We supply robot builders, teaching labs and small machine shops from a catalogue, and they keep asking for a micro linear servo actuator: a small electric unit that moves a rod to a commanded position.
We are a small precision moulding and turning shop. Assembly is by hand at one bench, and we have no plastic welding equipment.

1. Stroke of 27 mm as delivered, which the customer can set to 30 mm.
2. Rated force of 100 N, pushing or pulling, at half duty. Peak force of 200 N either way, at one-fifth duty.
3. It must hold 100 N with the supply off.
4. Unloaded speed of 7.7 mm/s on 12 V. No more than 4.6 W at rated force.
5. No larger than 68 mm long with the rod in, 17 mm wide and 37 mm high, sockets included. No heavier than 60 g.
6. Position must be known at switch-on, without a homing move. It must return to a commanded position within 0.1 mm.
7. Units are wired in a chain. Each needs two sockets for our three-pin, 2.5 mm pitch plugs (Molex 5264 pattern), side by side on one long edge.
8. Our rod-end fittings have an M3 stud and a tongue 3.2 mm wide and 1.6 mm deep. Our rear hinges have an M2.5 stud that enters 3 mm, and a rib 2.2 mm wide and 0.5 mm high. The hinge must fit at 0 or 90 degrees, on the rod's axis. Tightening a rod-end fitting must not turn the rod.
9. IP54 with plugs and fittings in place, from −10 to 60 °C.
10. A fault lamp must be visible from outside.
11. It must open for repair with a screwdriver.
12. We expect to sell 5,000 a year.

## Design

**What 100 N and 7.7 mm/s ask for**

The useful output is less than 100 N × 7.7 mm/s = 0.8 W. A small motor can give that, but it must be geared down a long way. The hard demands are holding without power, 200 N in both directions, and 30 mm of stroke in a 68 mm unit.

**Fitting the stroke into the length**

| Choice | Option | Result |
|---|---|---|
| Motor place | In line behind the rod | Travel 30 + nut and rod head 5.8 + front bush 3.8 + tip 3.8 + motor 28.2 = 71.6 mm before any gears; too long |
| | Beside the rod, across the width | Motor 12 + rod 5.5 = 17.5 mm before any wall; too wide |
| | **Above the rod** | 61.2 × 15 × 32.9 mm |
| Drive | Rack and pinion | 100 N at 2.5 mm radius is 250 mNm, and it back-drives |
| | Ball screw | Efficient, but needs a brake to hold |
| | **Sliding lead screw** | About 36 mNm, and it holds by friction |
| Position | Encoder on the motor | Counts turns, so it must home |
| | **Slide potentiometer on the rod** | Absolute, and reads the rod itself |
| Case | Two half shells | The seam splits the seats of the motor and the thrust bearings |
| | **Pieces stacked along the rod** | Those seats and the gear pins' press fits lie in one moulding |

Motor and screw axes are 10.3 mm apart. The sleeved motor needs 6.1 mm and the nut's flange 3.8 mm, which leaves 0.4 mm.

**A screw that holds**

The thread is 4 mm across with 0.8 mm lead and 3.6 mm pitch diameter. Its lead angle is atan(0.8 / (π × 3.6)) = 4.05°. It holds while friction exceeds tan 4.05° × cos 15° = 0.068. A 2 mm lead would need 0.17, which greased bronze on steel does not reliably give. I expect 0.10 to 0.12, so a 1 mm lead, which needs 0.085, would leave little.

At friction 0.12, 100 N takes 100 × 1.8 × tan 11.1° = 35 mNm. I use 36 for bearing drag.

The nut is 5 mm long, but a relief groove beside the screw's collar leaves 4.25 turns engaged with the rod fully in. At 30 mm stroke 4.5 turns remain. The worst pressure at 200 N is 200 / (4.25 × 4.52 mm²) = 10 MPa.

**36.8:1 across a 15 mm case**

Five spur meshes give 2.1 × 2.2³ × 1.647 = 36.8. A 23,000 rpm motor then turns the screw at 625 rpm, or 8.3 mm/s. That is the bare motor's speed: gears of 39.8:1 would give just 7.7 mm/s, and any drag would then miss the brief. Two gears run on each of two 1 mm pins, and the largest wheel on a pin is 7.1 mm over its tips. The cost is friction: at 90% a mesh, 59% of the torque gets through.

- At 100 N the motor gives 36 / (36.8 × 0.59) = 1.66 mNm, against 1.8 rated. At half duty its r.m.s. value is 1.2 mNm.
- At 200 N it gives 3.3 mNm. Over one-fifth duty the r.m.s. value is 1.5 mNm.
- Stall is 7.8 mNm at 1.6 A. The board limits the mean to 0.9 A, so a jammed rod sees about 265 N.

Module is 0.3 at 25° pressure angle. A ten-tooth pinion then needs a profile shift of 0.11 to avoid undercut, and gets 0.15.

**One plate takes the thrust**

The middle plate has a 1.4 mm web with a 3 × 6 × 2.8 mm thrust ball bearing on each side. When the rod pushes, the screw's collar loads the front bearing. When it pulls, the output gear's hub loads the rear one through a 1.2 mm spring pin. At 200 N:

- web in shear: 200 / (π × 6.1 × 1.4) = 7.5 MPa
- rod wall: 200 / 8.8 mm² = 23 MPa
- rod head, in shear between the nut's socket and the front shoulder: 200 / (π × 5.45 × 0.65) = 18 MPa
- screw beside the pin hole: 200 / 3.46 mm² = 58 MPa
- plastic over the rear insert's flange: 200 / (π × 6 × 1.1) = 9.6 MPa
- middle pair of the four long case screws, by moments about the lower pair: 200 × 7.7 / 10.8 / 2 = 71 N each.

I expect a static rating near 400 N from each bearing, to be confirmed with its supplier. A shim picked during assembly sets end play to 0.01 mm at most.

**Guiding the rod and stopping its rotation**

An acetal carrier is moulded onto the rod's head. Its wings slide in two housing grooves, and a bronze bush guides the rod in front. Two lugs on the head pass a fitting's tightening torque into the carrier. The grooves have 0.1° of draft. At the 0.55° of the other walls they would close by 38 × tan 0.55° = 0.36 mm a side, more than the 0.17 mm gap, and the wings would jam.

Software sets the limits. Hard stops lie 0.2 mm outside the 30 mm range: the nut meets the plate, or the rod's head meets the bush.

**Board, sensor and wires**

The potentiometer lies under the screw, with its lever in a slot milled in the carrier. Its 31 mm of travel covers the 30.4 mm between stops. The board lies over the motor. Arms on the middle plate support it under the sockets, so plugging force stays off the motor. Two motor wires and three potentiometer leads have their own plugs, and none moves with the rod. A light pipe shows the fault lamp.

**Pieces and processes**

At 5,000 a year, moulds suit the case and the fast gears. The small metal parts come from bar.

| Piece | Material | Process and what it asks |
|---|---|---|
| Housing, middle plate, gear cover, top cover | PA6-GF30 | Moulded; drafted walls, shaft seats finished in one jig |
| Carrier | Acetal | Moulded onto the rod; fork milled after |
| Rod, lead screw | Stainless steel 303 | Turned; rod milled for lugs and notch |
| Lead nut, two bushes, hinge insert | Phosphor bronze | Turned; the bushes' bores cut in one holding with their seats |
| First gear, second gear | Acetal; PA6-GF30 | Moulded with both sets of teeth |
| Two gear wheels, output gear | 42CrMo4 | Turned and hobbed |
| Third and fourth pinions | 16MnCr5 | Hobbed, case-hardened; wheels pressed on |
| Motor pinion | Brass C360 | Hobbed, pressed on |
| Light pipe; label; board | PC; PET; FR4 | Moulded; die cut; etched and varnished |

Motor, potentiometer, thrust bearings, pins, shim, O-ring, screws and connectors are bought.

**Building and opening it**

1. Press bush and gear pins into the middle plate, then screw in the motor.
2. Insert the rod with nut, screw and front bearing. Add the rear bearing and the potentiometer.
3. Stack the gears from behind, pick the shim and pin the output gear.
4. Lay in the board, plug in the wires and lower the top cover.
5. Fit the gear cover with two short screws.
6. Slide the housing over the rod and drive four long screws from the rear.

The same six screws open it. The top cover's front hooks on a cross pin and needs no screw.

**Check against the brief**

- Stroke: met, 27 mm, settable to 30.
- 100 N and 200 N: to be tested. Motor torque suffices on paper, and so do screw and rod: even trebled by the pin hole's notch, 58 MPa stays below 303's yield of about 240 MPa. Creep of the plastic sections, gear teeth, thrust bearings and duty heating still need proof.
- Hold without power: to be tested. Greased friction of 0.10 to 0.12 lies above the 0.068 that the screw needs, but vibration could still make the rod creep. A load could then sink onto a hand, so creep under vibration must be tested before release.
- Speed: 8.3 mm/s calculated; to be tested. The 23,000 rpm is the bare motor's, and each 0.1 mNm of drag from gears and wiper takes 23,000 × 0.1 / 7.8 = 295 rpm, or 0.1 mm/s. The rod keeps 7.7 mm/s up to a drag of 7.8 × (1 − 7.7 / 8.33) = 0.59 mNm, a third of the motor's torque at 100 N. The drag is still to be measured, with cold grease too. So is the reverse diode's drop: each 0.1 V takes 0.07 mm/s.
- Power: the motor takes 1.66 / 4.9 = 0.34 A, or 4.1 W. The board's 20 mA adds 0.2 W, and no-load losses come on top; to be tested against 4.6 W. If they take more than the 0.3 W left, the board will lower the motor's voltage under load, where the brief sets no speed.
- Size: met, 61.2 × 15 × 32.9 mm against 68 × 17 × 37.
- Mass: met on estimate, about 50 of the 60 g allowed, with wires and grease.
- Position at switch-on: met. Return within 0.1 mm: to be tested; fork 0.03, thread 0.02 and end play 0.01 add to 0.06 mm. The 12-bit reading adds 0.008 mm, and the potentiometer's hysteresis must still be added.
- Sockets: met, two Molex 5267-03A side by side on the top edge.
- Fittings: sizes met, with a 3.3 mm notch, crossed 2.3 mm grooves and 3.5 mm of M2.5 thread. The tightening torque that the acetal carrier can hold is to be tested.
- IP54: to be tested. Seams overlap without gaskets; an O-ring wipes the rod. The 0.25 mm gap round the sockets leads down to the board and needs a seal, not yet in the model.
- Temperature: to be tested. Damp and heat may turn the screw's end play into preload. The web's swelling must be worked out before release.
- Lamp: the light pipe brings it to the roof; the lamp itself isn't drawn yet; brightness to be tested.
- Repair: met.
- Volume: the processes suit 5,000 a year; whether one bench can assemble that many must be worked out from a timed build.

Two more points stay open. The rod is no side-load guide: at 30 mm its tip can move about 0.5 mm sideways, and a light side load reaches the thread first. The buyer must say if loads are guided; if not, the bush must be longer. Running into the rear stop at full speed may put up to 950 N on the rear bearing, an estimate still to be tested. That could dent it, as I expect a rating near 400 N, and 950 / 3.46 = 275 MPa would stretch the screw at its pin hole. The software limits must stay active, but a false reading defeats them, so the stop needs a buffer, which the model lacks.

design.py (build123d, millimetres) builds the pieces and their assembly, and ends with product, the parts list, where each made piece names the folder of its shop programs. Its other words: bodies: what moves as one, the first standing still; joins: how the copies of a body hold; joints: a tree, each at 0 in the pose drawn; stops: copies that meet at the end of a range; couples: gears, screws, belts and cables; cables: drawn only; order: each copy with the way it comes from, and how far; show: about six seconds of the product at work; stands: false if it is held, hung or bolted down; mounted: what a wall, door or bench holds; part_of: the larger machine; carries: the load of its use; yearly: how many are made in a year; spec: the ratings, loads, sizes and flows of such a product; lead: screwed in along its way; drives: what moves each axis; tools: tool points with their payload. Part 1 of 2:

FILE: design.py
"""Micro linear servo actuator: 12 V, 100 N, 27 mm stroke, settable to 30.

A coreless motor turns a lead screw through five spur meshes. The screw's nut pushes a
hollow rod and drags the lever of a slide potentiometer, which the board reads.
x runs along the rod from the rear, z up from the edge opposite the sockets.
"""
import math

from build123d import *


# ---- Case ----
LENGTH, HEIGHT, WIDTH = 57.4, 29.9, 15
HALF = WIDTH / 2
ROOF, REAR_TOP, SEAM_Z = 29.4, 28.8, 14.2
ROD_Z = 9.5
DRAFT, SHUT_OFF = 0.55, 3  # degrees: on walls, and on the steps of a seam
SEAM = 0.1  # gap on each side where two mouldings meet
FIT = 0.05  # gap beside a machined or bought piece
EDGE = 0.4  # bevel round the case
LEAD_IN = 0.3  # chamfer where one piece finds another
SHADOW = 0.15  # rebate along the seams that seat
WALL = 1.1

SCREW_D, SCREW_HEAD_D, SCREW_HEAD_H = 1.6, 3.0, 1.3
SCREW_Y = 5.8  # the far side, with its screws, slot and recess, mirrors the near one
LOW_SCREW_Z, MID_SCREW_Z, TOP_SCREW_Z = 1.8, 12.6, 27
LONG_SCREW, SHORT_SCREW = 18, 11
CLEAR_D, PILOT_D = 1.8, 1.3

# ---- Gear cover ----
LOW_FLANGE, TOP_FLANGE = (5.2, 7.5), (6.0, 8.3)  # x of the screw's seat and of the seam
SKIRT_X, SKIRT_Z = 10.6, (4.3, 22.8)
KEY_X, KEY_Z = 12.6, (19.2, 20.9)
BACK_X = 0.6
SLOPE = [(4.7, 24.2), (3.8, 23.4), (BACK_X, 10.2)]
HEEL_R = 2.0
FLANGE_BEVEL = 0.5
DOME = [(1.9, 0), (4.2, 0.85), (5.4, 2.6), (6.1, 5.4)]  # radius, x
HINGE_GROOVE = 2.3
NOTCH_X, NOTCH_W = 3.4, 3.8
ROOM_X, ROOM_Y, ROOM_Z = 4.3, 6.4, (5.3, 23)  # gear room
HINGE_THREAD, HINGE_PITCH, HINGE_THREAD_L, HINGE_DRILL_L = 2.5, 0.45, 3.5, 4.2  # blind M2.5 for the rear fitting
INSERT_D, INSERT_L, INSERT_FLANGE_D, INSERT_FLANGE = 3.8, 6.25, 6, (1.1, 2.6)
TAIL_BORE, TAIL_BORE_L, PIN_BOSS_D = 2, 1.6, (3, 2.4)
BLOCK_Y = 4.1  # inner face of the corner screws' bosses

# ---- Middle plate ----
FLOOR_X, PLATE_X, PLATE_TOP_X = 12.9, 15.9, 14.8
TAB_X, TAB_Z, TAB_T = 19.2, (4.6, 10.2), 0.8
LINE_X, LINE_DEPTH = 11.6, 0.25  # the ear's seam runs on to here as a fine line
SUNK_X, SUNK_Y, SUNK_Z = 13.8, 3.9, (14.4, 23.4)  # floor under the first mesh
MOTOR_X, MOTOR_PAD = 16.8, [(3.6, 14.7), (3.6, 17), (6.1, 21.5)]
BRACKET_END, BRACKET_Y, BRACKET_Z, BRACKET_RELIEF = 26.8, (4.4, 6.1), 22.9, (1.1, 1.5)  # the two arms under the board
SPIGOT_Y, SPIGOT_END = 5.0, 16.9  # the two keys in the housing's grooves
STOP_X, STOP_D = 17.3, 8.2  # the ring on which the nut stops
RIM_D, RIM_H, RIM_TOP = 7.8, 0.7, 11.6  # round the pull bearing, open toward the wheels
LEDGE_Y, LEDGE_T = (-3.6, 1.6), 1.5  # over the potentiometer's rear end
WIRE_WAY, WIRE_GROOVE = [(3.4, 5.0), (4.5, 7.2), (4.5, 10.7), (3.9, 11.8), (3.9, 13.6), (4.7, 15.3), (4.7, 16.5)], (1.0, 1.1)

# ---- Housing ----
FRONT_X, FRONT_Y, FRONT_BEVEL = 52.9, 7.3, 1.5
RECESS_X, RECESS_Z, RECESS_DEPTH = (22.3, 53.4), (1.3, 12.5), 0.45
LABEL_SIZE, LABEL_R, LABEL_AT = (29.4, 9.8, 0.1), 1, (37.65, 6.9)
CROSS_PIN_AT, CROSS_PIN_D, CROSS_PIN_L, CROSS_PIN_SINK_D = (55.2, 16.6), 1.2, 14, 1.9
TUNNEL_END, TUNNEL_FLOOR = 53.9, 1.15
RAIL_Y, RAIL_BEVEL = 4.25, (4.5, 0.9)
GUIDE_GAP, GUIDE_DRAFT = 0.17, 0.1  # the grooves are drawn off a polished core: their gap round the wings closes to 0.1 at the front
LIP_Y = (5.4, 6.2)
BAY_Y, BAY_Z, BAY_END = 6.6, (14.75, 28.25), 56.5  # motor bay, at the mouth

# ---- Top cover ----
EAR_X, EAR_Z = 12.9, 24.9
EAR_END, EAR_UNDER, EAR_HOLE_L = 16.7, 25.6, 4.7  # inside
SHROUD_X, SHROUD_Y, SHROUD_TOP, SHROUD_R = (17.2, 29.2), 6.1, 32.9, 0.8
WELL_GAP = 0.25  # round the sockets, where they enter
STEP_X = 27.8
HUMP_X, HUMP_RAMP = (35.3, 42.4), 0.6
SLOT_X, SLOT_TOP, SLOT_DEPTH = (22.5, 24.5), 21.7, 0.5  # blind
COVER_Y, CEILING = 6.3, 28.4  # inside
TONGUE_X, TONGUE_Y, TONGUE_Z = (51.2, 54.2), (5.15, 6.1), (15.25, 27.75)
RIB_X, RIB_Y = (31, 48.5), 5.45  # ribs that hold the board down
GATE_X, GATE_RELIEF = (34.5, 36.1), 0.4  # on the far skirt's edge
PIPE_AT, PIPE_D = (sum(HUMP_X) / 2, 0), 1.6

# ---- Rod, nut and carrier ----
STROKE, TRAVEL = 27, 30
OVERRUN = 0.2  # from each end of the travel to its hard stop
RETRACTED, EXTENSION = 3.8, 11.7  # the rod's tip past the case when in; how far it is run out
ROD_D, ROD_PLAY, PLAY = 5.5, 0.05, 0.03
TIP_D, TIP_L, TIP_NOTCH = 5.0, 1.7, 3.3
TIP_THREAD, TIP_PITCH, TIP_THREAD_L, TIP_DRILL_L = 3, 0.5, 5.7, 6.6  # M3 for the rod-end fitting
HEAD_D, HEAD_L, LUG_D, LUG_FLANK = 7.4, 4.9, 9.8, 45  # the head has a pointed lug on each side
LUG_GROOVE_D, LUG_GROOVE_W = 8.2, 1.2  # keys the carrier along the rod
ROD_BORE, ROD_BORE_L = 4.3, 34
NUT_THREAD, NUT_PITCH, NUT_TAP_L, NUT_SOCKET_L = 6, 0.5, 3.5, 4.25
FLANGE_D, FLANGE_L, NECK_D, NECK_L, NUT_THREAD_L, NOSE_L = 7.6, 0.9, 5.3, 0.9, 1.8, 1.4
NUT_RECESS, DRIVER_SLOT = (4.4, 0.5), (1, 0.5)  # width, depth
NUT_L = FLANGE_L + NECK_L + NUT_THREAD_L + NOSE_L
WING_Y, WING_Z, CARRIER_GAP = 5.65, (3.7, 10.9), 0.25
CARRIER_SPAN = (SEAM, FLANGE_L + HEAD_L - SEAM)  # it stands back from both faces that meet the stops
FORK_AT, FORK_W, FORK_HALF, FORK_TOP, FORK_R = 4.0, 1.25, 2.0, 5.55, 0.5  # milled, for its play is the backlash of the reading
NUT_IN_X = STOP_X + OVERRUN
NUT_X = NUT_IN_X + EXTENSION
ROD_L = LENGTH + RETRACTED - (NUT_IN_X + FLANGE_L)
BUSH_X = NUT_IN_X + FLANGE_L + HEAD_L + TRAVEL + OVERRUN
BUSH_L, BUSH_D, BUSH_NOSE, BUSH_LEAD = 3.8, 7.8, (6.7, 1), 0.15
ORING_BORE, ORING_CORD, ORING_SEAT_D, ORING_SEAT_L, ORING_AT = 5.3, 0.8, 6.75, 1.1, 1.75

# ---- Lead screw: 30 degree trapezoid, lead angle 4 degrees ----
LEAD, LEAD_D, LEAD_PITCH_D, LEAD_ROOT_D = 0.8, 4, 3.6, 3.1
NUT_BORE, NUT_ROOT_D, THREAD_PLAY, FLANK = 3.2, 4.1, 0.02, 15  # the play is along the axis, and each nut is matched to its screw
TAIL_X, TAIL_D, JOURNAL_D, SHOULDER_X = 5.6, TAIL_BORE - 2 * PLAY, 3, 7.2
COLLAR_L, RELIEF_L, SCREW_END_X = 0.5, 1.5, 52
BEARING_D, BEARING_L, RACE_T, RACE_GAP = 6, 2.8, 0.8, 0.2  # F3-6M, one on each side of the middle plate's web
WEB_T, SCREW_BUSH_D, END_PLAY = 1.4, 4.2, 0.01
PULL_X, PUSH_X = FLOOR_X - BEARING_L, FLOOR_X + WEB_T
COLLAR_X = PUSH_X + BEARING_L
SHIM_T, HUB_D, GEAR_RECESS_D = 0.1, 5.8, 4.3
SPRING_PIN_D, SPRING_PIN_WALL, SPRING_PIN_L, SPRING_PIN_X = 1.2, 0.25, 5, 8.6

# ---- Gear train: 10:21, three of 10:22 and 17:28 make 36.8 ----
MODULE, PRESSURE_ANGLE = 0.3, 25  # the steeper flank gives the plastic teeth a broad root
PINION, FIRST_WHEEL, WHEEL, LAST_PINION, OUTPUT = 10, 21, 22, 17, 28
SHIFT = {PINION: 0.15, FIRST_WHEEL: -0.15, WHEEL: -0.15, LAST_PINION: 0, OUTPUT: 0}  # none on the last pair, which keeps the fourth pinion's tips off the third's
BACKLASH = {teeth: 0.015 if shift > 0 else 0.04 for teeth, shift in SHIFT.items()}  # thinning of a tooth; the pinions keep their tip land
WHEEL_X = [(12.3, 13.55), (10.45, 11.85), (8.5, 10.0), (6.65, 8.15), (4.7, 6.3)]  # each wheel's faces, motor first
OVERHANG = 0.2  # a pinion past its wheel
BOSS_GAP, HUB_GAP, FLOOR_GAP = 0.1, 0.05, 0.15  # end float on a pin: at the cover's boss, between its two gears, at the middle plate
PIN_D, PIN_L, PIN_X, PIN_Y = 1, 13, 3.1, 2.55
GEAR_BORE, WHEEL_SEAT_D, GATE_SINK = 1.05, 2.2, 0.3
PIN_PRESS, GEAR_PRESS, PRESS, KNURL_PRESS = 0.01, 0.02, 0.03, 0.07  # interference of pins, gears, the plain and the knurled bush
MOTOR_PINION_L, PLASTIC_HUB_D = 1.9, 2.5

# ---- Motor, potentiometer, board ----
MOTOR_Z, MOTOR_D, MOTOR_L = 19.8, 12, 28.2
MOTOR_PILOT, MOTOR_NOSE, MOTOR_SHAFT = (6, 0.45), (5, 2.35), (1.5, MOTOR_X - WHEEL_X[0][0])  # diameter, length
MOTOR_NOSE_PITCH, TERMINAL_Y, TERMINAL_L = 0.5, 4.6, 2
POT_X, POT_W, POT_Z, LEVER_TOP = (PLATE_X, 55.2), 7.4, (1.55, 4.35), FORK_TOP - SEAM
POT_TRAVEL, SLIDER_L, OUTLET_Y, OUTLET_H = 31, 4.4, (1.9, 3.7), 0.6
POT_SCREW_AT, POT_SCREW_L, POT_SCREW_HEAD_D, POT_THREAD_L, POT_PITCH = (0, sum(POT_Z) / 2), 5, 3.2, 2.7, 0.35  # M1.6
BOARD_X, BOARD_Y, BOARD_NOSE_Y, BOARD_Z, BOARD_T = (17.3, 56.2), 6.05, 5.05, 26.2, 0.8
BOARD_TOP = BOARD_Z + BOARD_T
SOCKET, SOCKET_PITCH, SOCKET_PIN_Y, SOCKET_LEG = (9.9, 4.9, 5.9), 2.5, 3.25, 1.3  # Molex 5267-03A, its legs clipped
SOCKET_X, SOCKET_GAP, SOCKET_HOLE = sum(SHROUD_X) / 2, 0.3, 0.85
BOARD_NOTCH = (2, 3.2, 0.95)  # root, mouth, depth
HEADER, HEADER_AT, HEADER_PITCH = (4.5, 4.2, 1.5), (50.3, -2.1), 1.2  # Molex 78171-0002
SENSOR, SENSOR_AT, SENSOR_PITCH, SENSOR_MATED = (2, 4.6, 1.4), (47.6, 2.2), 0.8, 1.75  # JST BM03B-SURS-TF
SLEEVE_X, SLEEVE_L, SLEEVE_T = 18.4, 26, 0.1
WIRE_D, WIRE_ANGLE, WIRE_STEP = 0.4, -41, 4  # the potentiometer's leads on the sleeve, in degrees from +y
TAPE_X, TAPE_L, TAPE_T, TAPE_HALF = 19, 24, 0.06, (6, 10, 19)  # degrees to its ridge, its foot and its edge

SIDES = (-1, 1)


def centre_distance(a, b):
    return MODULE * (a + b) / 2


def meeting(p, a, q, b):
    """The point on the label's side that lies a from p and b from q."""
    turn = math.acos((a * a + math.dist(p, q) ** 2 - b * b) / (2 * a * math.dist(p, q)))
    way = math.atan2(q[1] - p[1], q[0] - p[0]) + turn
    return p[0] + a * math.cos(way), p[1] + a * math.sin(way)


ROD_AXIS, MOTOR_AXIS = (0, ROD_Z), (0, MOTOR_Z)
FAR_PIN = (PIN_Y, MOTOR_Z - math.sqrt(centre_distance(PINION, FIRST_WHEEL) ** 2 - PIN_Y**2))
NEAR_PIN = meeting(ROD_AXIS, centre_distance(LAST_PINION, OUTPUT), FAR_PIN, centre_distance(PINION, WHEEL))
LOW_SCREWS, MID_SCREWS, TOP_SCREWS = ([(s * SCREW_Y, z) for s in SIDES] for z in (LOW_SCREW_Z, MID_SCREW_Z, TOP_SCREW_Z))
UP = (Align.CENTER, Align.CENTER, Align.MIN)


# ---- Features that several pieces share ----
def across(x, at=(0, 0)):
    """A plane across the rod: its sketch reads (y, z), its normal is +x."""
    return Plane((x, *at), x_dir=(0, 1, 0), z_dir=(1, 0, 0))


def along(y):
    """A plane along the rod: its sketch reads (x, z), its normal is -y."""
    return Plane.XZ.offset(-y)


def outline(points, radii=None):
    """A polygon; radii rounds the corners that it names by their place in the list."""
    with BuildSketch(mode=Mode.PRIVATE) as sketch:
        Polygon(*points, align=None)
        for k, radius in (radii or {}).items():
            fillet(sketch.vertices().sort_by_distance(points[k])[0], radius)
    return sketch.sketch.face()


def rectangle(u, v, radius=0):
    return outline([(u[0], v[0]), (u[1], v[0]), (u[1], v[1]), (u[0], v[1])], dict.fromkeys(range(4), radius) if radius else None)


def symmetric(half):
    """The whole outline from its right half."""
    return [*half, *((-u, v) for u, v in reversed(half))]


def pair(span):
    """A span and its mirror image."""
    return [span, (-span[1], -span[0])]


def prism(face, plane, depth, mode=Mode.ADD):
    """Extrudes a face from a plane, along its normal or, with a negative depth, against it."""
    return extrude(plane * face, amount=abs(depth), dir=plane.z_dir * math.copysign(1, depth), mode=mode)


def drafted(face, plane, depth, mode=Mode.ADD, draft=DRAFT):
    """The same, narrowing by the draft angle as it goes."""
    small = Face(face.outer_wire().offset_2d(-abs(depth) * math.tan(math.radians(draft)), kind=Kind.INTERSECTION))
    return loft([plane * face, plane.offset(depth) * small], ruled=True, mode=mode)


def block(x, y, z, mode=Mode.ADD):
    with Locations((sum(x) / 2, sum(y) / 2, sum(z) / 2)):
        return Box(abs(x[1] - x[0]), abs(y[1] - y[0]), abs(z[1] - z[0]), mode=mode)


def peg(plane, d, depth, mode=Mode.ADD, draft=0, lead=0):
    """A round boss, or with Mode.SUBTRACT a hole, from a plane's origin; lead is a chamfer at its mouth."""
    r, way = d / 2, math.copysign(1, depth)
    mouth = [(r + lead, 0), (r, way * lead)] if lead else [(r, 0)]
    section = outline([(0, 0), *mouth, (r - abs(depth) * math.tan(math.radians(draft)), depth), (0, depth)])
    return revolve(plane * (Plane.XZ * section), Axis(plane.origin, plane.z_dir), mode=mode)


def turned(points, mode=Mode.ADD):
    """Revolves an outline of (radius, z) about the piece's axis."""
    return revolve(Plane.XZ * outline(points), Axis.Z, mode=mode)


def ring(bore, d, length, lead=0):
    with BuildPart() as part:
        Cylinder(d / 2, length, align=UP)
        Cylinder(bore / 2, length, align=UP, mode=Mode.SUBTRACT)
        if lead:
            chamfer(part.edges().filter_by(GeomType.CIRCLE), lead)
    return part.part


def tip_radius(teeth):
    return MODULE * (teeth / 2 + 1 + SHIFT[teeth])


def gear_outline(teeth):
    """Involute spur teeth with rounded roots, the first on the x axis."""
    alpha, pitch = math.radians(PRESSURE_ANGLE), MODULE * teeth / 2
    base, tip = pitch * math.cos(alpha), tip_radius(teeth)
    root = tip - 2.25 * MODULE
    thick = MODULE * (math.pi / 2 + 2 * SHIFT[teeth] * math.tan(alpha)) - BACKLASH[teeth]
    foot = root + 0.25 * MODULE
    involute = lambda a: math.tan(a) - a
    half = lambda r: thick / (2 * pitch) + involute(alpha) - involute(math.acos(min(base / r, 1)))
    polar = lambda r, a: (r * math.cos(a), r * math.sin(a), 0)
    start = max(base, foot)
    flank, step, edges = [start, 0.6 * start + 0.4 * tip, tip], 2 * math.pi / teeth, []
    for a in (k * step for k in range(teeth)):
        for side in SIDES:
            edges.append(Edge.make_three_point_arc(*(polar(r, a + side * half(r)) for r in flank)))
            if foot < base:
                edges.append(Edge.make_line(polar(foot, a + side * half(base)), polar(base, a + side * half(base))))
        edges.append(Edge.make_three_point_arc(*(polar(tip, a + k * half(tip)) for k in (-1, 0, 1))))
        edges.append(Edge.make_three_point_arc(polar(foot, a + half(start)), polar(root, a + step / 2), polar(foot, a + step - half(start))))
    return Face(Wire.combine(edges)[0])


def teeth_between(teeth, low, high):
    return prism(gear_outline(teeth), Plane.XY.offset(low), high - low)


def groove_width(d, inside=False):
    """Width of the lead thread's groove at a diameter, in the screw or in the nut."""
    flare = (d - LEAD_PITCH_D) * math.tan(math.radians(FLANK))
    return LEAD / 2 + (THREAD_PLAY - flare if inside else flare)


def thread_turn(root_d, open_d):
    """One right-handed turn of the lead thread's groove, from z = 0 on the x axis."""
    root, mouth = (groove_width(d, root_d > open_d) / 2 for d in (root_d, open_d))
    section = outline([(root_d / 2, -root), (open_d / 2, -mouth), (open_d / 2, mouth), (root_d / 2, root)])
    return Solid.sweep(Plane.XZ * section, Wire([Edge.make_helix(LEAD, LEAD, LEAD_PITCH_D / 2)]), is_frenet=True)


def case_section():
    """The case across the rod at the gearbox end."""
    return outline(symmetric([(HALF - EDGE, 0), (HALF, EDGE), (HALF, REAR_TOP - EDGE), (HALF - EDGE, REAR_TOP)]))


# ---- Case pieces, in the product's frame ----
def make_housing():
    """Rod tunnel with the carrier's two grooves, and the front block that takes the top cover's tongues."""
    cut = Mode.SUBTRACT
    with BuildPart() as housing:
        side = outline([(PLATE_X - 2, 0), (LENGTH - EDGE, 0), (LENGTH, EDGE), (LENGTH, ROOF - FRONT_BEVEL), (LENGTH - FRONT_BEVEL, ROOF), (PLATE_X - 2, ROOF)])
        for s in SIDES:
            drafted(side, along(0), s * HALF)
        chamfer([e for e in housing.edges() if abs(e.center().Y) > HALF - 0.01], EDGE)
        block((0, PLATE_X), (-WIDTH, WIDTH), (-1, HEIGHT), cut)
        block((0, FRONT_X), (-WIDTH, WIDTH), (BAY_Z[0] + 1, HEIGHT), cut)
        for y in pair((LIP_Y[1], WIDTH)):
            block((0, FRONT_X), y, (SEAM_Z, HEIGHT), cut)
        for y in pair((FRONT_Y, WIDTH)):
            block((0, LENGTH), y, (SEAM_Z, HEIGHT), cut)
        block((GATE_X[0] - EDGE, GATE_X[1] + EDGE), (LIP_Y[1], WIDTH), (SEAM_Z - GATE_RELIEF, SEAM_Z), cut)  # room for the top cover's gate
        # Tunnel, guide grooves, and the pocket for the potentiometer's nose
        drafted(tunnel_section(), across(PLATE_X), TUNNEL_END - PLATE_X, cut)
        drafted(groove_section(), across(PLATE_X), TUNNEL_END - PLATE_X, cut, GUIDE_DRAFT)
        top, end, side = POT_Z[1] + SEAM, POT_X[1] + EDGE, POT_W / 2 + SEAM
        prism(outline([(TUNNEL_END, POT_Z[0]), (end, POT_Z[0]), (end, top), (TUNNEL_END + LEAD_IN, top), (TUNNEL_END, top + LEAD_IN)]), along(side), 2 * side, cut)
        # Motor bay, which runs on into the front block, with a ramped shelf under the board's nose
        drafted(bay_section(), across(PLATE_X), BAY_END - PLATE_X, cut)
        tip, ramp = BOARD_X[1] - WALL, 0.5
        prism(outline([(BAY_END, BOARD_Z - WALL), (BAY_END, BOARD_Z), (tip + ramp, BOARD_Z), (tip, BOARD_Z - ramp), (tip, BOARD_Z - WALL + SEAM)]), along(BLOCK_Y), 2 * BLOCK_Y)
        # Stepped seat of the rod's bush
        peg(across(TUNNEL_END, ROD_AXIS), BUSH_D, BUSH_X + BUSH_L - BUSH_NOSE[1] - TUNNEL_END, cut)
        peg(across(TUNNEL_END, ROD_AXIS), BUSH_NOSE[0] + 2 * SEAM, LENGTH - TUNNEL_END, cut, DRAFT)
        for screws, seat in ((LOW_SCREWS, LOW_FLANGE[0]), (MID_SCREWS, NOTCH_X)):
            for at in screws:
                peg(across(PLATE_X, at), PILOT_D, seat + LONG_SCREW + 0.6 - PLATE_X, cut, DRAFT, lead=0.2)
        for s in SIDES:
            block((0, TAB_X + SEAM), (s * (HALF - TAB_T - FIT), s * WIDTH), (TAB_Z[0] - SEAM, TAB_Z[1] + SEAM), cut)
            drafted(rectangle(RECESS_X, RECESS_Z, 1.2), along(s * HALF), s * RECESS_DEPTH, cut, 45)
            pin = Plane((CROSS_PIN_AT[0], s * FRONT_Y, CROSS_PIN_AT[1]), z_dir=(0, -s, 0))
            peg(pin, CROSS_PIN_SINK_D, FRONT_Y - CROSS_PIN_L / 2 + SEAM, cut)
            peg(pin, CROSS_PIN_D - PIN_PRESS, 2, cut)
    return housing.part


def tunnel_section():
    rail_top = SEAM_Z - SEAM
    return outline(symmetric([(RAIL_Y, TUNNEL_FLOOR), (RAIL_Y, rail_top), (LIP_Y[0], rail_top), (LIP_Y[0], BAY_Z[0] + 2)]))


def groove_section():
    """Both guide grooves at their mouth; the rails over them are bevelled to pass the rod's lugs."""
    y, low, high = WING_Y + GUIDE_GAP, WING_Z[0] - GUIDE_GAP, WING_Z[1] + GUIDE_GAP
    land, bevel = RAIL_BEVEL
    return outline(symmetric([(y, low), (y, high), (land, high), (land - bevel, high + bevel)]))


def bay_section():
    return rectangle((-BAY_Y, BAY_Y), BAY_Z)


def make_middle_plate():
    """Carries the motor, both thrust bearings, the gear pins, the potentiometer and, on two arms, the board."""
    cut = Mode.SUBTRACT
    deck, pocket = EAR_UNDER - SEAM, BEARING_D + SEAM
    with BuildPart() as plate:
        drafted(case_section(), across(FLOOR_X), LOW_FLANGE[1] - FLOOR_X)
        drafted(case_section(), across(FLOOR_X), PLATE_X - FLOOR_X)
        block((0, TOP_FLANGE[1]), (-WIDTH, WIDTH), (SEAM_Z, HEIGHT), cut)
        # Gear room, and the rebates for the gear cover's skirts and keys
        shoulder = EAR_Z - 3 * SEAM
        room = symmetric([(BLOCK_Y, WALL), (BLOCK_Y, 3.6), (ROOM_Y, 3.6), (ROOM_Y, shoulder), (BLOCK_Y, shoulder), (BLOCK_Y, REAR_TOP - WALL)])
        drafted(outline(room), across(LOW_FLANGE[1]), FLOOR_X - LOW_FLANGE[1], cut)
        drafted(rectangle((-WIDTH, WIDTH), SKIRT_Z), across(LOW_FLANGE[1]), SKIRT_X - LOW_FLANGE[1], cut, SHUT_OFF)
        drafted(rectangle((-WIDTH, WIDTH), (KEY_Z[0] - SEAM, KEY_Z[1] + SEAM)), across(SKIRT_X), KEY_X + SEAM - SKIRT_X, cut, SHUT_OFF)
        for s in SIDES:
            drafted(pillar_section(s), across(FLOOR_X), SKIRT_X - FLOOR_X)
        prism(sunk_floor(), across(FLOOR_X), SUNK_X - FLOOR_X, cut)
        # Rebates for the top cover's skirts and ears
        for y in pair((BRACKET_Y[1], WIDTH)):
            block((PLATE_TOP_X, LENGTH), y, (SEAM_Z, HEIGHT), cut)
            block((EAR_X, LENGTH), y, (EAR_Z - SEAM, HEIGHT), cut)
        for y in pair((BLOCK_Y - FIT, WIDTH)):
            block((EAR_X, LENGTH), y, (deck, HEIGHT), cut)
        # The motor's pad, and the board's arms, each with a key for a notch in the board
        prism(outline(symmetric([*MOTOR_PAD, (BRACKET_Y[1], deck)])), across(PLATE_X), MOTOR_X - PLATE_X)
        for s in SIDES:
            drafted(bracket_section(s), across(MOTOR_X), BRACKET_END - MOTOR_X)
        block((MOTOR_X, LENGTH), (-WIDTH, WIDTH), (BOARD_Z, HEIGHT), cut)
        for s in SIDES:
            drafted(outline([(x, s * y) for x, y in board_notch(SEAM)][::s]), Plane.XY.offset(BOARD_Z), BOARD_T - SEAM, draft=10)
        # Tabs that clasp the housing, and the keys that centre its grooves on the screw
        for y in pair((HALF - TAB_T, HALF - 0.03)):
            drafted(rectangle(y, TAB_Z), across(PLATE_X), TAB_X - PLATE_X)
        gap = GUIDE_GAP - PLAY
        spigot = rectangle((-WING_Y - gap, WING_Y + gap), (WING_Z[0] - gap, WING_Z[1] + gap))
        prism(spigot, across(PLATE_X), SPIGOT_END - LEAD_IN - PLATE_X)
        drafted(spigot, across(SPIGOT_END - LEAD_IN), LEAD_IN, draft=45)
        block((PLATE_X, LENGTH), (-SPIGOT_Y, SPIGOT_Y), (0, SEAM_Z), cut)
        # Rear stop, the ledge that squares the potentiometer, and the groove for its leads
        peg(across(PLATE_X, ROD_AXIS), STOP_D, STOP_X - PLATE_X)
        block((PLATE_X, SPIGOT_END), LEDGE_Y, (POT_Z[1], POT_Z[1] + LEDGE_T))
        width, depth = WIRE_GROOVE
        prism(outline([(y + s * width / 2, z) for s in SIDES for y, z in WIRE_WAY[::s]]), across(STOP_X), PLATE_X - depth - STOP_X, cut)
        # Shadow lines along the seams
        for y in pair((HALF - 2 * SHADOW, WIDTH)):
            for x, z in ((SKIRT_X, (SKIRT_Z[0], SKIRT_Z[1])), (LOW_FLANGE[1], (-1, SKIRT_Z[0] + 1)), (TOP_FLANGE[1], (SKIRT_Z[1] - 1, HEIGHT))):
                block((x - 1, x + SHADOW), y, z, cut)
        for y in pair((HALF - LINE_DEPTH, WIDTH)):
            block((LINE_X, EAR_X), y, (EAR_Z - SEAM, EAR_Z + SHADOW), cut)
        # Seats of the thrust bearings and of the bush between them
        peg(across(FLOOR_X, ROD_AXIS), RIM_D, -RIM_H)
        block((FLOOR_X - RIM_H, FLOOR_X), (-RIM_D / 2, RIM_D / 2), (RIM_TOP, ROD_Z + RIM_D / 2), cut)
        peg(across(FLOOR_X - RIM_H, ROD_AXIS), pocket, RIM_H, cut, lead=BUSH_LEAD)
        peg(across(STOP_X, ROD_AXIS), pocket, PUSH_X - STOP_X, cut, lead=SEAM)
        peg(across(FLOOR_X, ROD_AXIS), SCREW_BUSH_D, WEB_T, cut)
        # Seats of motor and gear pins, and the screws' holes
        peg(across(SUNK_X, MOTOR_AXIS), MOTOR_NOSE[0], MOTOR_X - SUNK_X, cut)
        peg(across(MOTOR_X, MOTOR_AXIS), MOTOR_PILOT[0] + SEAM, -MOTOR_PILOT[1] - SEAM, cut)
        for at in (FAR_PIN, NEAR_PIN):
            peg(across(SUNK_X, at), PIN_D - PIN_PRESS, PIN_X + PIN_L - SUNK_X, cut, lead=0.15)
            peg(across(SUNK_X, at), PIN_D - 0.2, MOTOR_X - SUNK_X, cut)
        for screws, mouth in ((LOW_SCREWS, LOW_FLANGE[1]), (MID_SCREWS, SKIRT_X), (TOP_SCREWS, TOP_FLANGE[1]), ([POT_SCREW_AT], FLOOR_X)):
            for at in screws:
                depth = (EAR_X if screws is TOP_SCREWS else PLATE_X) - mouth
                peg(across(mouth, at), CLEAR_D + FIT, depth, cut, DRAFT)
    return plate.part


def sunk_floor():
    """Room for the first wheel, the motor's pinion and the second gear's hub; it opens into the screw hole beside it."""
    screw = MID_SCREWS[1]
    with BuildSketch(mode=Mode.PRIVATE) as sketch:
        add(rectangle((-SUNK_Y, SUNK_Y), SUNK_Z, 1))
        with Locations(FAR_PIN):
            Circle(tip_radius(FIRST_WHEEL) + 0.25)
        with Locations(Location(screw, math.degrees(math.atan2(FAR_PIN[1] - screw[1], FAR_PIN[0] - screw[0])))):
            Rectangle(2, PILOT_D, align=(Align.MIN, Align.CENTER))
    return sketch.sketch.face()


def bracket_section(side):
    """One arm under the board, its inner corner cut back from the motor."""
    (inner, outer), (wide, high) = BRACKET_Y, BRACKET_RELIEF
    points = [(inner + wide, BRACKET_Z), (outer, BRACKET_Z), (outer, BOARD_TOP), (inner, BOARD_TOP), (inner, BRACKET_Z + high)]
    return outline([(side * y, z) for y, z in points][::side])


def board_notch(gap=0):
    """The notch in the board's far edge or, with a gap, the key in it."""
    root, mouth, depth = BOARD_NOTCH
    half = [(root / 2 - gap, BOARD_Y - depth + gap), (mouth / 2 - 2 * gap, BOARD_Y - gap / 2)]
    return [(SOCKET_X + x, y) for x, y in symmetric(half)]


def pillar_section(side):
    """Carries a middle screw's clamp through the gear room; it is open toward the wheels"""
    wall, reach = ROOM_Y + SEAM - SCREW_Y, NOTCH_W / 2
    points = [(wall, -reach), (-0.8, -reach), (-1.3, -0.8), (-1.3, -0.3), (0, 0), (0.1, 1.4), (wall, 1.7)]
    return outline([(side * (SCREW_Y + y), MID_SCREW_Z + z) for y, z in points][::side])


def make_gear_cover():
    """Sloping cover of the gear stack, with the domed boss to which a hinge or end bearing is screwed."""
    cut = Mode.SUBTRACT
    low = SKIRT_Z[0] + SEAM
    with BuildPart() as cover:
        drafted(case_section(), across(KEY_X), -KEY_X)
        side = [(KEY_X, -1), (KEY_X, HEIGHT), (TOP_FLANGE[0], HEIGHT), (TOP_FLANGE[0], SLOPE[0][1] + 0.2), *SLOPE, (BACK_X, low + SEAM), (LOW_FLANGE[0], low - SEAM), (LOW_FLANGE[0], -1)]
        prism(outline(side, {4: 1, 5: 1, 7: HEEL_R}), along(WIDTH), 2 * WIDTH, Mode.INTERSECT)
        chamfer([e for e in cover.edges() if abs(e.center().Y) > HALF - EDGE / 2 and e.bounding_box().max.X < TOP_FLANGE[0] + 0.01 and low - 0.2 < e.center().Z < SLOPE[0][1] + 0.2], EDGE * 0.75)
        prism(gear_cover_seam(), along(WIDTH), 2 * WIDTH, cut)
        for x, z, way in ((LOW_FLANGE[0], 0, 1), (TOP_FLANGE[0], REAR_TOP, -1)):
            prism(outline([(x, z), (x + FLANGE_BEVEL, z), (x, z + way * FLANGE_BEVEL)]), along(WIDTH), 2 * WIDTH, cut)
        # Hinge boss, its crossed grooves, and the notches of the middle screws
        with BuildSketch(Plane.XY.offset(ROD_Z)):
            with BuildLine():
                ThreePointArc(*((x, r) for r, x in DOME[:3]))
                Polyline(*((x, r) for r, x in [*DOME[2:], (0, DOME[3][1]), (0, 0), DOME[0]]))
            make_face()
        revolve(axis=Axis((0, *ROD_AXIS), (1, 0, 0)))
        block((-1, BACK_X), (-HALF, HALF), (ROD_Z - HINGE_GROOVE / 2, ROD_Z + HINGE_GROOVE / 2), cut)
        block((-1, BACK_X), (-HINGE_GROOVE / 2, HINGE_GROOVE / 2), (0, SEAM_Z), cut)
        for y in pair((SCREW_Y - NOTCH_W / 2, WIDTH)):
            drafted(rectangle(y, (MID_SCREW_Z - NOTCH_W / 2, MID_SCREW_Z + NOTCH_W / 2), NOTCH_W / 2 - SEAM), across(0), NOTCH_X, cut)
        # Gear room, its relief pockets and the lips that enter the middle plate
        add(gear_room(), mode=cut)
        peg(across(LOW_FLANGE[1], ROD_AXIS), 2 * tip_radius(OUTPUT) + 0.5, ROOM_X - LOW_FLANGE[1], cut, DRAFT)
        for s in SIDES:
            drafted(pillar_section(s), across(ROOM_X), SKIRT_X - ROOM_X)
        for y in pair((BLOCK_Y, ROOM_Y - 0.2)):
            drafted(rectangle(y, (ROOM_Z[0] + 0.5, MID_SCREW_Z - NOTCH_W / 2 - 0.9), 0.5), across(ROOM_X), 1.9 - ROOM_X, cut)
        for x, z, gap in ((LOW_FLANGE[1], (WALL + SEAM, WALL + 1), PLAY), (TOP_FLANGE[1], (REAR_TOP - WALL - 1, REAR_TOP - WALL - SEAM), SEAM)):
            drafted(rectangle((gap - BLOCK_Y, BLOCK_Y - gap), z), across(x), 1, draft=4)
        # The pins' bosses end the gears' float
        for at, d, stage in zip((FAR_PIN, NEAR_PIN), PIN_BOSS_D, (2, 3)):
            mouth = WHEEL_X[stage][0] - pinion_length(stage) - BOSS_GAP
            peg(across(ROOM_X, at), d, mouth - ROOM_X, draft=DRAFT)
            peg(across(mouth, at), PIN_D + PLAY, PIN_X - 0.15 - mouth, cut, lead=0.15)
        # Moulded round the hinge insert
        peg(across(0, ROD_AXIS), INSERT_D, ROOM_X, cut)
        peg(across(BACK_X + INSERT_FLANGE[0], ROD_AXIS), INSERT_FLANGE_D, INSERT_FLANGE[1] - INSERT_FLANGE[0], cut)
        for screws, x in ((LOW_SCREWS, LOW_FLANGE), (TOP_SCREWS, TOP_FLANGE), (MID_SCREWS, (NOTCH_X, SKIRT_X))):
            for at in screws:
                peg(across(x[1], at), CLEAR_D + (SEAM if screws is MID_SCREWS else 0), x[0] - x[1], cut, DRAFT)
    return cover.part


def gear_cover_seam(reach=HEIGHT):
    """What lies ahead of the gear cover's stepped edge, seen from the side."""
    low, high, lean = SKIRT_Z[0] + SEAM, SKIRT_Z[1] - SEAM, math.tan(math.radians(SHUT_OFF))
    key = (KEY_X - SKIRT_X) * lean
    return outline([(LOW_FLANGE[1], -reach), (LOW_FLANGE[1], low), (SKIRT_X, low + (SKIRT_X - LOW_FLANGE[1]) * lean),
                    (SKIRT_X, KEY_Z[0]), (KEY_X, KEY_Z[0] + key), (KEY_X, KEY_Z[1] - key), (SKIRT_X, KEY_Z[1]),
                    (SKIRT_X, high - (SKIRT_X - TOP_FLANGE[1]) * lean), (TOP_FLANGE[1], high), (TOP_FLANGE[1], reach), (reach, reach), (reach, -reach)])


def gear_room():
    with BuildPart(mode=Mode.PRIVATE) as room:
        drafted(rectangle((-ROOM_Y, ROOM_Y), (-2, HEIGHT + 2)), across(KEY_X), ROOM_X - KEY_X)
        side = [(KEY_X, -1), (LOW_FLANGE[1], -1), (LOW_FLANGE[1], ROOM_Z[0] - FIT), (ROOM_X, ROOM_Z[0]), (ROOM_X, 20.6), (ROOM_X + 0.7, ROOM_Z[1]),
                (TOP_FLANGE[1], ROOM_Z[1] + FIT), (TOP_FLANGE[1], HEIGHT), (KEY_X, HEIGHT)]
        prism(outline(side), along(WIDTH), 2 * WIDTH, Mode.INTERSECT)
    return room.part


def make_top_cover():
    """Saddle over motor and board, with the sockets' shroud: ears for the top screws behind, forked tongues round the cross pin in front."""
    cut = Mode.SUBTRACT
    rear, front, low = PLATE_TOP_X + SEAM, FRONT_X - SEAM, SEAM_Z + SEAM
    with BuildPart() as cover:
        side = [(rear, low), (front, low), (front, ROOF), (HUMP_X[1], ROOF), (HUMP_X[1] - HUMP_RAMP, HEIGHT), (HUMP_X[0] + HUMP_RAMP, HEIGHT), (HUMP_X[0], ROOF),
                (STEP_X, ROOF), (STEP_X, REAR_TOP), (rear, REAR_TOP)]
        prism(outline(side), along(HALF), WIDTH)
        chamfer([e for e in cover.edges() if abs(e.center().Y) > HALF - 0.01], SHADOW)
        drafted(rectangle((EAR_X - 1, EAR_END), (SHADOW - HALF, HALF - SHADOW)), Plane.XY.offset(REAR_TOP), EAR_Z - REAR_TOP)
        drafted(rectangle(SHROUD_X, (-SHROUD_Y, SHROUD_Y), SHROUD_R), Plane.XY.offset(CEILING), SHROUD_TOP - CEILING)
        add(cover_hollow(), mode=cut)
        block((HUMP_X[0] + WALL, HUMP_X[1] - WALL), (-RIB_Y, RIB_Y), (BOARD_TOP, CEILING + HEIGHT - ROOF), cut)
        for s in SIDES:
            peg(across(EAR_X, (s * SCREW_Y, TOP_SCREW_Z)), PILOT_D, EAR_HOLE_L, cut, DRAFT, lead=0.2)
            drafted(rectangle(SLOT_X, (0, SLOT_TOP)), along(s * HALF), s * SLOT_DEPTH, cut, 30)
            # Ribs on the board
            for x in RIB_X:
                block((x - 0.5, x + 0.5), (s * RIB_Y, s * COVER_Y), (BOARD_TOP, CEILING))
            # Forked tongue
            drafted(rectangle((TONGUE_X[0], LENGTH), sorted((s * TONGUE_Y[0], s * (COVER_Y + EDGE)))), Plane.XY.offset(CEILING), TONGUE_Z[0] - CEILING)
            block((front, 2 * LENGTH), (s * TONGUE_Y[1], s * WIDTH), (0, HEIGHT), cut)
        block((0, EAR_X), (-WIDTH, WIDTH), (0, HEIGHT), cut)
        x, z = CROSS_PIN_AT
        jaw, root, tip = CROSS_PIN_D / 2 + SEAM, x - SEAM, x + 0.9
        fork = [(tip, 0), (tip, z - jaw - 0.15), (x + EDGE, z - jaw), (root, z - jaw), (root, z + jaw), (x + EDGE, z + jaw), (tip, z + jaw + 0.15), (tip, z + jaw + WALL),
                (TONGUE_X[1], z + 3), (TONGUE_X[1] - 0.3, TONGUE_Z[1]), (front, TONGUE_Z[1]), (front, HEIGHT), (2 * LENGTH, HEIGHT), (2 * LENGTH, 0)]
        prism(outline(fork), along(WIDTH), 2 * WIDTH, cut)
        peg(Plane((root, -WIDTH, z), z_dir=(0, 1, 0)), 2 * jaw, 2 * WIDTH, cut)
        peg(Plane((*PIPE_AT, HEIGHT)), PIPE_D, CEILING - HEIGHT, cut)  # for the fault lamp
    return cover.part


def cover_hollow():
    """It leaves the ears standing, and the shroud's foot, which holds the board down on its arms"""
    cut, foot, neck = Mode.SUBTRACT, BOARD_TOP + SEAM, BLOCK_Y + SEAM
    with BuildPart(mode=Mode.PRIVATE) as hollow:
        drafted(rectangle((0, 2 * LENGTH), (-COVER_Y, COVER_Y)), Plane.XY.offset(SEAM_Z), CEILING - SEAM_Z)
        block((-1, SHROUD_X[1] + EDGE), (-WIDTH, WIDTH), (foot, HEIGHT), cut)
        for y in pair((neck, WIDTH)):
            block((-1, EAR_END), y, (EAR_UNDER, HEIGHT), cut)
        drafted(rectangle((1, PLATE_X + SEAM + PLAY), (-neck, neck)), Plane.XY.offset(EAR_UNDER), HEIGHT - EAR_UNDER)
        for gap, depth, draft in ((WELL_GAP, SHROUD_TOP - foot, DRAFT), (WELL_GAP + LEAD_IN, EDGE, 45)):
            x, y = SOCKET[0] / 2 + gap, SOCKET[1] + SOCKET_GAP / 2 + gap
            drafted(rectangle((SOCKET_X - x, SOCKET_X + x), (-y, y)), Plane.XY.offset(foot), depth, draft=draft)
    return hollow.part


def make_label():
    with BuildPart() as label:
        with BuildSketch():
            RectangleRounded(*LABEL_SIZE[:2], LABEL_R)
        extrude(amount=LABEL_SIZE[2])
    return label.part


def make_light_pipe():
    """Glued into the top cover from inside, which seals its hole"""
    with BuildPart() as pipe:
        r, roof = (PIPE_D - FIT) / 2, ROOF - CEILING
        turned([(0, -0.9), (1.25, -0.9), (1.3, 0), (r, 0), (r, roof - 0.2), (r - 0.1, roof), (0, roof)])
    return pipe.part


# ---- Rod, nut and lead screw: z is the axis, toward the front ----
def head_section():
    """Round over and under the nut, with a lug on each side between two tangent flanks."""
    r, angle = HEAD_D / 2, math.radians(LUG_FLANK)
    with BuildSketch(mode=Mode.PRIVATE) as sketch:
        Circle(r)
        add(outline(symmetric([(r * math.cos(angle), -r * math.sin(angle)), (r / math.cos(angle), 0), (r * math.cos(angle), r * math.sin(angle))])))
        Circle(LUG_D / 2, mode=Mode.INTERSECT)
    return sketch.sketch.face()


def rod_head():
    with BuildPart(mode=Mode.PRIVATE) as head:
        prism(head_section(), Plane.XY, HEAD_L)
        low, high = ((HEAD_L + s * LUG_GROOVE_W) / 2 for s in SIDES)
        turned([(LUG_GROOVE_D / 2, low), (LUG_D, low), (LUG_D, high), (LUG_GROOVE_D / 2, high)], Mode.SUBTRACT)
    return head.part


def make_rod():
    """Hollow for the lead screw; the tip takes an M3 fitting, which the notch keeps from turning.
    The head's lugs lie in line with the notch: they clock it, and pass the fitting's torque to the grooves."""
    cut, r = Mode.SUBTRACT, (ROD_D - ROD_PLAY) / 2
    cone = math.tan(math.radians(20))
    with BuildPart() as rod:
        add(rod_head())
        turned([(0, HEAD_L), (r, HEAD_L), (r, ROD_L - TIP_L - 0.3), (TIP_D / 2, ROD_L - TIP_L), (TIP_D / 2, ROD_L), (0, ROD_L)])
        peg(Plane.XY, NUT_THREAD, NUT_TAP_L, cut)
        peg(Plane.XY, NUT_THREAD - NUT_PITCH, NUT_SOCKET_L, cut)
        turned([(0, 0), (ROD_BORE / 2, 0), (ROD_BORE / 2, ROD_BORE_L), (0, ROD_BORE_L + cone * ROD_BORE / 2)], cut)
        core = (TIP_THREAD - TIP_PITCH) / 2
        peg(Plane.XY.offset(ROD_L), TIP_THREAD, -TIP_THREAD_L, cut)
        turned([(0, ROD_L), (core, ROD_L), (core, ROD_L - TIP_DRILL_L), (0, ROD_L - TIP_DRILL_L - cone * core)], cut)
        block((-ROD_D, ROD_D), (-TIP_NOTCH / 2, TIP_NOTCH / 2), (ROD_L - TIP_L, ROD_L), cut)
    return rod.part


def make_lead_nut():
    """Screwed tight against the rod's head by the slot in its flange, which also meets the rear stop"""
    cut, neck, nose = Mode.SUBTRACT, FLANGE_L + NECK_L, NUT_L - NOSE_L
    with BuildPart() as nut:
        turned([(NUT_BORE / 2, 0), (FLANGE_D / 2, 0), (FLANGE_D / 2, FLANGE_L), (NECK_D / 2, FLANGE_L), (NECK_D / 2, neck), (NUT_THREAD / 2, neck),
                (NUT_THREAD / 2, nose - LEAD_IN), (NECK_D / 2, nose), (NECK_D / 2, NUT_L), (NUT_BORE / 2, NUT_L)])
        turn = thread_turn(NUT_ROOT_D, NUT_BORE - 0.1)
        for k in range(-1, math.ceil(NUT_L / LEAD) + 1):
            add(Pos(0, 0, k * LEAD) * turn, mode=cut)
        peg(Plane.XY, *NUT_RECESS, cut)
        block((-FLANGE_D, FLANGE_D), (-DRIVER_SLOT[0] / 2, DRIVER_SLOT[0] / 2), (0, DRIVER_SLOT[1]), cut)
    return nut.part


def make_carrier(slotted=True):
    """Moulded onto the rod's head. Its wings are the rod's rear bearing in the housing's grooves, and its fork drags the potentiometer's lever"""
    cut = Mode.SUBTRACT
    low, high, under = WING_Z[0] - ROD_Z, WING_Z[1] - ROD_Z, POT_Z[1] + CARRIER_GAP - ROD_Z
    foot, (rear, front) = POT_W / 2 + CARRIER_GAP + SEAM, CARRIER_SPAN
    with BuildPart() as carrier:
        prism(rectangle((-WING_Y, WING_Y), (low, high), EDGE), Plane.XY.offset(rear), front - rear)
        chamfer(carrier.edges().group_by(Axis.Z)[-1], LEAD_IN)
        block((-foot, foot), (low - 1, under), (0, front), cut)
        add(Pos(0, 0, FLANGE_L) * rod_head(), mode=cut)
        peg(Plane.XY, FLANGE_D + LEAD_IN, FLANGE_L, cut)
        if slotted:
            prism(rectangle((-FORK_HALF, FORK_HALF), (FORK_AT - FORK_W / 2, FORK_AT + FORK_W / 2), FORK_R), along(FORK_TOP - ROD_Z), FORK_TOP - WING_Z[0], cut)
    return carrier.part


THREAD_START = COLLAR_X + COLLAR_L + RELIEF_L - TAIL_X
LEAD_SCREW_L = SCREW_END_X - TAIL_X


def make_lead_screw():
    """Tail journal, one journal for gear, bearings and bush, collar, and the single-start thread"""
    cut = Mode.SUBTRACT
    tail, collar = SHOULDER_X - TAIL_X, COLLAR_X - TAIL_X
    t, j, r, root = TAIL_D / 2, (JOURNAL_D - PLAY) / 2, LEAD_D / 2, LEAD_ROOT_D / 2 - 0.02
    with BuildPart() as screw:
        turned([(0, 0), (t - 0.2, 0), (t, 0.2), (t, tail), (j - LEAD_IN, tail), (j, tail + LEAD_IN), (j, collar), (r, collar), (r, collar + COLLAR_L),
                (root, collar + COLLAR_L), (root, THREAD_START), (r, THREAD_START), (r, LEAD_SCREW_L - 0.4), (r - 0.4, LEAD_SCREW_L), (0, LEAD_SCREW_L)])
        peg(Plane((0, -r, SPRING_PIN_X - TAIL_X), z_dir=(0, 1, 0)), SPRING_PIN_D, LEAD_D, cut)
        turn = thread_turn(LEAD_ROOT_D, LEAD_D + 0.1)
        for k in range(math.ceil((LEAD_SCREW_L - THREAD_START) / LEAD) + 1):  # the last turn runs out in the relief, short of the collar
            add(Pos(0, 0, LEAD_SCREW_L - k * LEAD) * turn, mode=cut)
    return screw.part


def make_screw_bush():
    """The screw's radial bearing; the two thrust bearings shut it in"""
    return ring(JOURNAL_D, SCREW_BUSH_D + PRESS, WEB_T - SEAM, lead=SEAM)


def make_rod_bush():
    """Knurled; guides the rod on a land at each end, holds the wiper between them, and is the rod's front stop"""
    r, bore, nose, step, c = (BUSH_D + KNURL_PRESS) / 2, ROD_D / 2, BUSH_NOSE[0] / 2, BUSH_L - BUSH_NOSE[1], BUSH_LEAD
    with BuildPart() as bush:
        turned([(bore, c), (bore + c, 0), (r, 0), (r, step - c), (r - c, step), (nose, step), (nose, BUSH_L - c), (nose - c, BUSH_L), (bore, BUSH_L)])
        peg(Plane.XY.offset(ORING_AT - ORING_SEAT_L / 2), ORING_SEAT_D, ORING_SEAT_L, Mode.SUBTRACT)
    return bush.part


def make_hinge_insert():
    """Moulded in by its knurled flange; a solid floor parts the rear fitting's thread from the journal of the screw's tail"""
    cut = Mode.SUBTRACT
    with BuildPart() as insert:
        peg(Plane.XY, INSERT_D, INSERT_L)
        peg(Plane.XY.offset(INSERT_FLANGE[0]), INSERT_FLANGE_D, INSERT_FLANGE[1] - INSERT_FLANGE[0])
        peg(Plane.XY, HINGE_THREAD, HINGE_THREAD_L, cut)
        peg(Plane.XY, HINGE_THREAD - HINGE_PITCH, HINGE_DRILL_L, cut)
        peg(Plane.XY.offset(INSERT_L), TAIL_BORE, -TAIL_BORE_L, cut, lead=BUSH_LEAD)
    return insert.part


# ---- Gears: z is the axis, toward the front; the wheel's rear face is at z = 0 ----
def face_width(stage):
    return WHEEL_X[stage][1] - WHEEL_X[stage][0]


def pinion_length(stage):
    """A pinion spans the next wheel and ends just short of what lies behind that."""
    return WHEEL_X[stage][0] - WHEEL_X[stage + 1][0] + OVERHANG


def make_motor_pinion():
    """Pressed flush with the shaft's end by a flat anvil, while a pin through the brush cap backs the shaft"""
    with BuildPart() as pinion:
        teeth_between(PINION, 0, MOTOR_PINION_L)
        peg(Plane.XY, MOTOR_SHAFT[0] - GEAR_PRESS, MOTOR_PINION_L, Mode.SUBTRACT)
    return pinion.part


def plastic_gear(stage, teeth):
    hub = SUNK_X - FLOOR_GAP - WHEEL_X[stage][0]
    with BuildPart() as gear:
        teeth_between(teeth, 0, face_width(stage))
        teeth_between(PINION, -pinion_length(stage), 0)
        peg(Plane.XY, PLASTIC_HUB_D, hub)
        peg(Plane.XY.offset(hub), GEAR_BORE, -hub - pinion_length(stage), Mode.SUBTRACT, lead=GATE_SINK)
    return gear.part


def make_first_gear():
    """Acetal, free on the far pin"""
    return plastic_gear(0, FIRST_WHEEL)


def make_second_gear():
    """Glass-filled nylon, free on the near pin; its long hub passes the first gear"""
    return plastic_gear(1, WHEEL)


def make_gear_wheel():
    """The wheel of the third and of the fourth gear"""
    with BuildPart() as wheel:
        teeth_between(WHEEL, 0, face_width(2))
        peg(Plane.XY, WHEEL_SEAT_D, face_width(2), Mode.SUBTRACT, lead=0.15)
    return wheel.part


def seat_length(stage):
    """A steel pinion's seat reaches through its wheel to the plastic gear ahead of it on the same pin."""
    return WHEEL_X[stage - 2][0] - pinion_length(stage - 2) - HUB_GAP - WHEEL_X[stage][0]

def steel_pinion(stage, teeth):
    r, end = (WHEEL_SEAT_D + GEAR_PRESS) / 2, seat_length(stage)
    with BuildPart() as pinion:
        teeth_between(teeth, -pinion_length(stage), 0)
        turned([(0, 0), (r, 0), (r, end - 0.3), (r - 0.1, end), (0, end)])
        peg(Plane.XY.offset(end), GEAR_BORE, -end - pinion_length(stage), Mode.SUBTRACT)
    return pinion.part


def make_third_pinion():
    """Case-hardened, free on the far pin"""
    return steel_pinion(2, PINION)


def make_fourth_pinion():
    """Case-hardened, free on the near pin"""
    return steel_pinion(3, LAST_PINION)


OUTPUT_L = PULL_X - SHIM_T - WHEEL_X[4][0]


def make_output_gear():
    """Cross-pinned to the lead screw and recessed over the hinge insert; its hub bears on the pull bearing through the shim"""
    with BuildPart() as gear:
        teeth_between(OUTPUT, 0, face_width(4))
        peg(Plane.XY, HUB_D, OUTPUT_L)
        peg(Plane.XY.offset(OUTPUT_L), JOURNAL_D, -OUTPUT_L, Mode.SUBTRACT, lead=0.15)
        peg(Plane.XY, GEAR_RECESS_D, SHOULDER_X - WHEEL_X[4][0], Mode.SUBTRACT)
        peg(Plane((0, -HUB_D, SPRING_PIN_X - WHEEL_X[4][0]), z_dir=(0, 1, 0)), SPRING_PIN_D, 2 * HUB_D, Mode.SUBTRACT)
    return gear.part


# ---- Board ----
BOARD_EDGE = sorted([(BOARD_X[0], BOARD_Y), *board_notch(), (TONGUE_X[0] - 1.3, BOARD_Y), (TONGUE_X[0] - 0.3, BOARD_NOSE_Y), (BOARD_X[1], BOARD_NOSE_Y)])
BOARD_OUTLINE = [*((x, -y) for x, y in BOARD_EDGE), *reversed(BOARD_EDGE)]


def make_control_board():
    """Keyed on the middle plate's arms, under the shroud and the top cover's ribs, its nose on the housing's shelf"""
    with BuildPart() as board:
        prism(outline(BOARD_OUTLINE), Plane.XY, BOARD_T)
        with Locations((SOCKET_X, 0, BOARD_T)):
            with GridLocations(SOCKET_PITCH, 2 * SOCKET_PIN_Y, 3, 2):
                Hole(SOCKET_HOLE / 2)
    return board.part


# ---- Bought parts ----
def make_motor_stator():
    """Can, threaded nose, fixed inner magnet and brush cap, which is open over the shaft's end; the mounting face is at z = 0"""
    r, bore = MOTOR_D / 2, MOTOR_SHAFT[0] / 2 + 0.02
    with BuildPart() as stator:
        turned([(bore, -MOTOR_NOSE[1]), (MOTOR_NOSE[0] / 2, -MOTOR_NOSE[1]), (MOTOR_NOSE[0] / 2, -MOTOR_PILOT[1]), (MOTOR_PILOT[0] / 2, -MOTOR_PILOT[1]), (MOTOR_PILOT[0] / 2, 0),
                (r, 0), (r, MOTOR_L - 0.3), (r - 0.3, MOTOR_L), (2, MOTOR_L), (2, MOTOR_L + 0.7), (bore, MOTOR_L + 0.7), (bore, MOTOR_L - 2.5),
                (r - 0.8, MOTOR_L - 2.5), (r - 0.8, 1.5), (4.1, 1.5), (4.1, 20), (bore, 20)])
        for s in SIDES:
            block((s * TERMINAL_Y - 0.1, s * TERMINAL_Y + 0.1), (-1, 1), (MOTOR_L, MOTOR_L + TERMINAL_L))
    return stator.part


def make_motor_rotor():
    """Shaft, commutator and self-supporting winding"""
    r = MOTOR_SHAFT[0] / 2
    with BuildPart() as rotor:
        turned([(0, -MOTOR_SHAFT[1]), (r - 0.15, -MOTOR_SHAFT[1]), (r, 0.15 - MOTOR_SHAFT[1]), (r, 20.1), (2, 20.1), (2, 20.6), (4.3, 20.6), (4.3, 2.2), (5, 2.2), (5, 22),
                (1.3, 22), (1.3, MOTOR_L - 2.6), (r, MOTOR_L - 2.6), (r, MOTOR_L - 1.2), (0, MOTOR_L - 1.2)])
    return rotor.part


def make_bearing_race():
    """Housing washer with cage and balls, which are drawn as one ring"""
    r, bore, top = BEARING_D / 2, (JOURNAL_D + RACE_GAP) / 2, BEARING_L - RACE_T - END_PLAY / 2
    with BuildPart() as race:
        turned([(bore, 0), (r - SEAM, 0), (r, SEAM), (r, RACE_T), (r - RACE_GAP, RACE_T), (r - RACE_GAP, top), (bore, top)])
    return race.part


def make_bearing_washer():
    """The shaft washer"""
    return ring(JOURNAL_D, BEARING_D - RACE_GAP, RACE_T, lead=SEAM)


def make_potentiometer():
    """Slide potentiometer in the product's frame: tapped rear end, potted outlet for its three leads, chamfered nose"""
    cut = Mode.SUBTRACT
    with BuildPart() as pot:
        block(POT_X, (-POT_W / 2, POT_W / 2), POT_Z)
        chamfer(pot.edges().group_by(Axis.X)[-1], EDGE)
        middle = NUT_IN_X + FORK_AT + TRAVEL / 2
        ends = (middle - (POT_TRAVEL + SLIDER_L) / 2, middle + (POT_TRAVEL + SLIDER_L) / 2)
        block(ends, (-2.5, 2.5), (POT_Z[0] + 0.9, POT_Z[1] - 0.5), cut)
        block(ends, (-1.55, 1.55), (POT_Z[0] + 0.9, POT_Z[1]), cut)
        block((POT_X[0], SPIGOT_END), OUTLET_Y, (POT_Z[1], POT_Z[1] + OUTLET_H))
        peg(across(POT_X[0], POT_SCREW_AT), SCREW_D, POT_THREAD_L, cut)
    return pot.part


def make_potentiometer_slider():
    """Its lever is chamfered to find the fork"""
    with BuildPart() as slider:
        block((-SLIDER_L / 2, SLIDER_L / 2), (-2.45, 2.45), (POT_Z[0] + 0.92, POT_Z[1] - 0.55))
        block((PLAY / 2 - FORK_W / 2, FORK_W / 2 - PLAY / 2), (-1.2, 1.2), (POT_Z[1] - 0.55, LEVER_TOP))
        chamfer(slider.edges().group_by(Axis.Z)[-1], 0.2)
    return slider.part


def make_socket():
    """Three-pin header of 2.5 mm pitch; its pin row is the x axis."""
    length, width, height = SOCKET
    y = (SOCKET_GAP / 2 - SOCKET_PIN_Y, SOCKET_GAP / 2 - SOCKET_PIN_Y + width)
    with BuildPart() as socket:
        block((-length / 2, length / 2), y, (0, height))
        block((0.7 - length / 2, length / 2 - 0.7), (y[0] + 0.6, y[1] - 0.6), (1.2, height), Mode.SUBTRACT)
        block((-2.9, 2.9), (y[0], 0), (height - 2, height), Mode.SUBTRACT)  # keyway of the plug
        with Locations((0, 0, -SOCKET_LEG)):
            with GridLocations(SOCKET_PITCH, 0, 3, 1):
                Cylinder(0.35, SOCKET_LEG + height - 0.9, align=UP)
    return socket.part
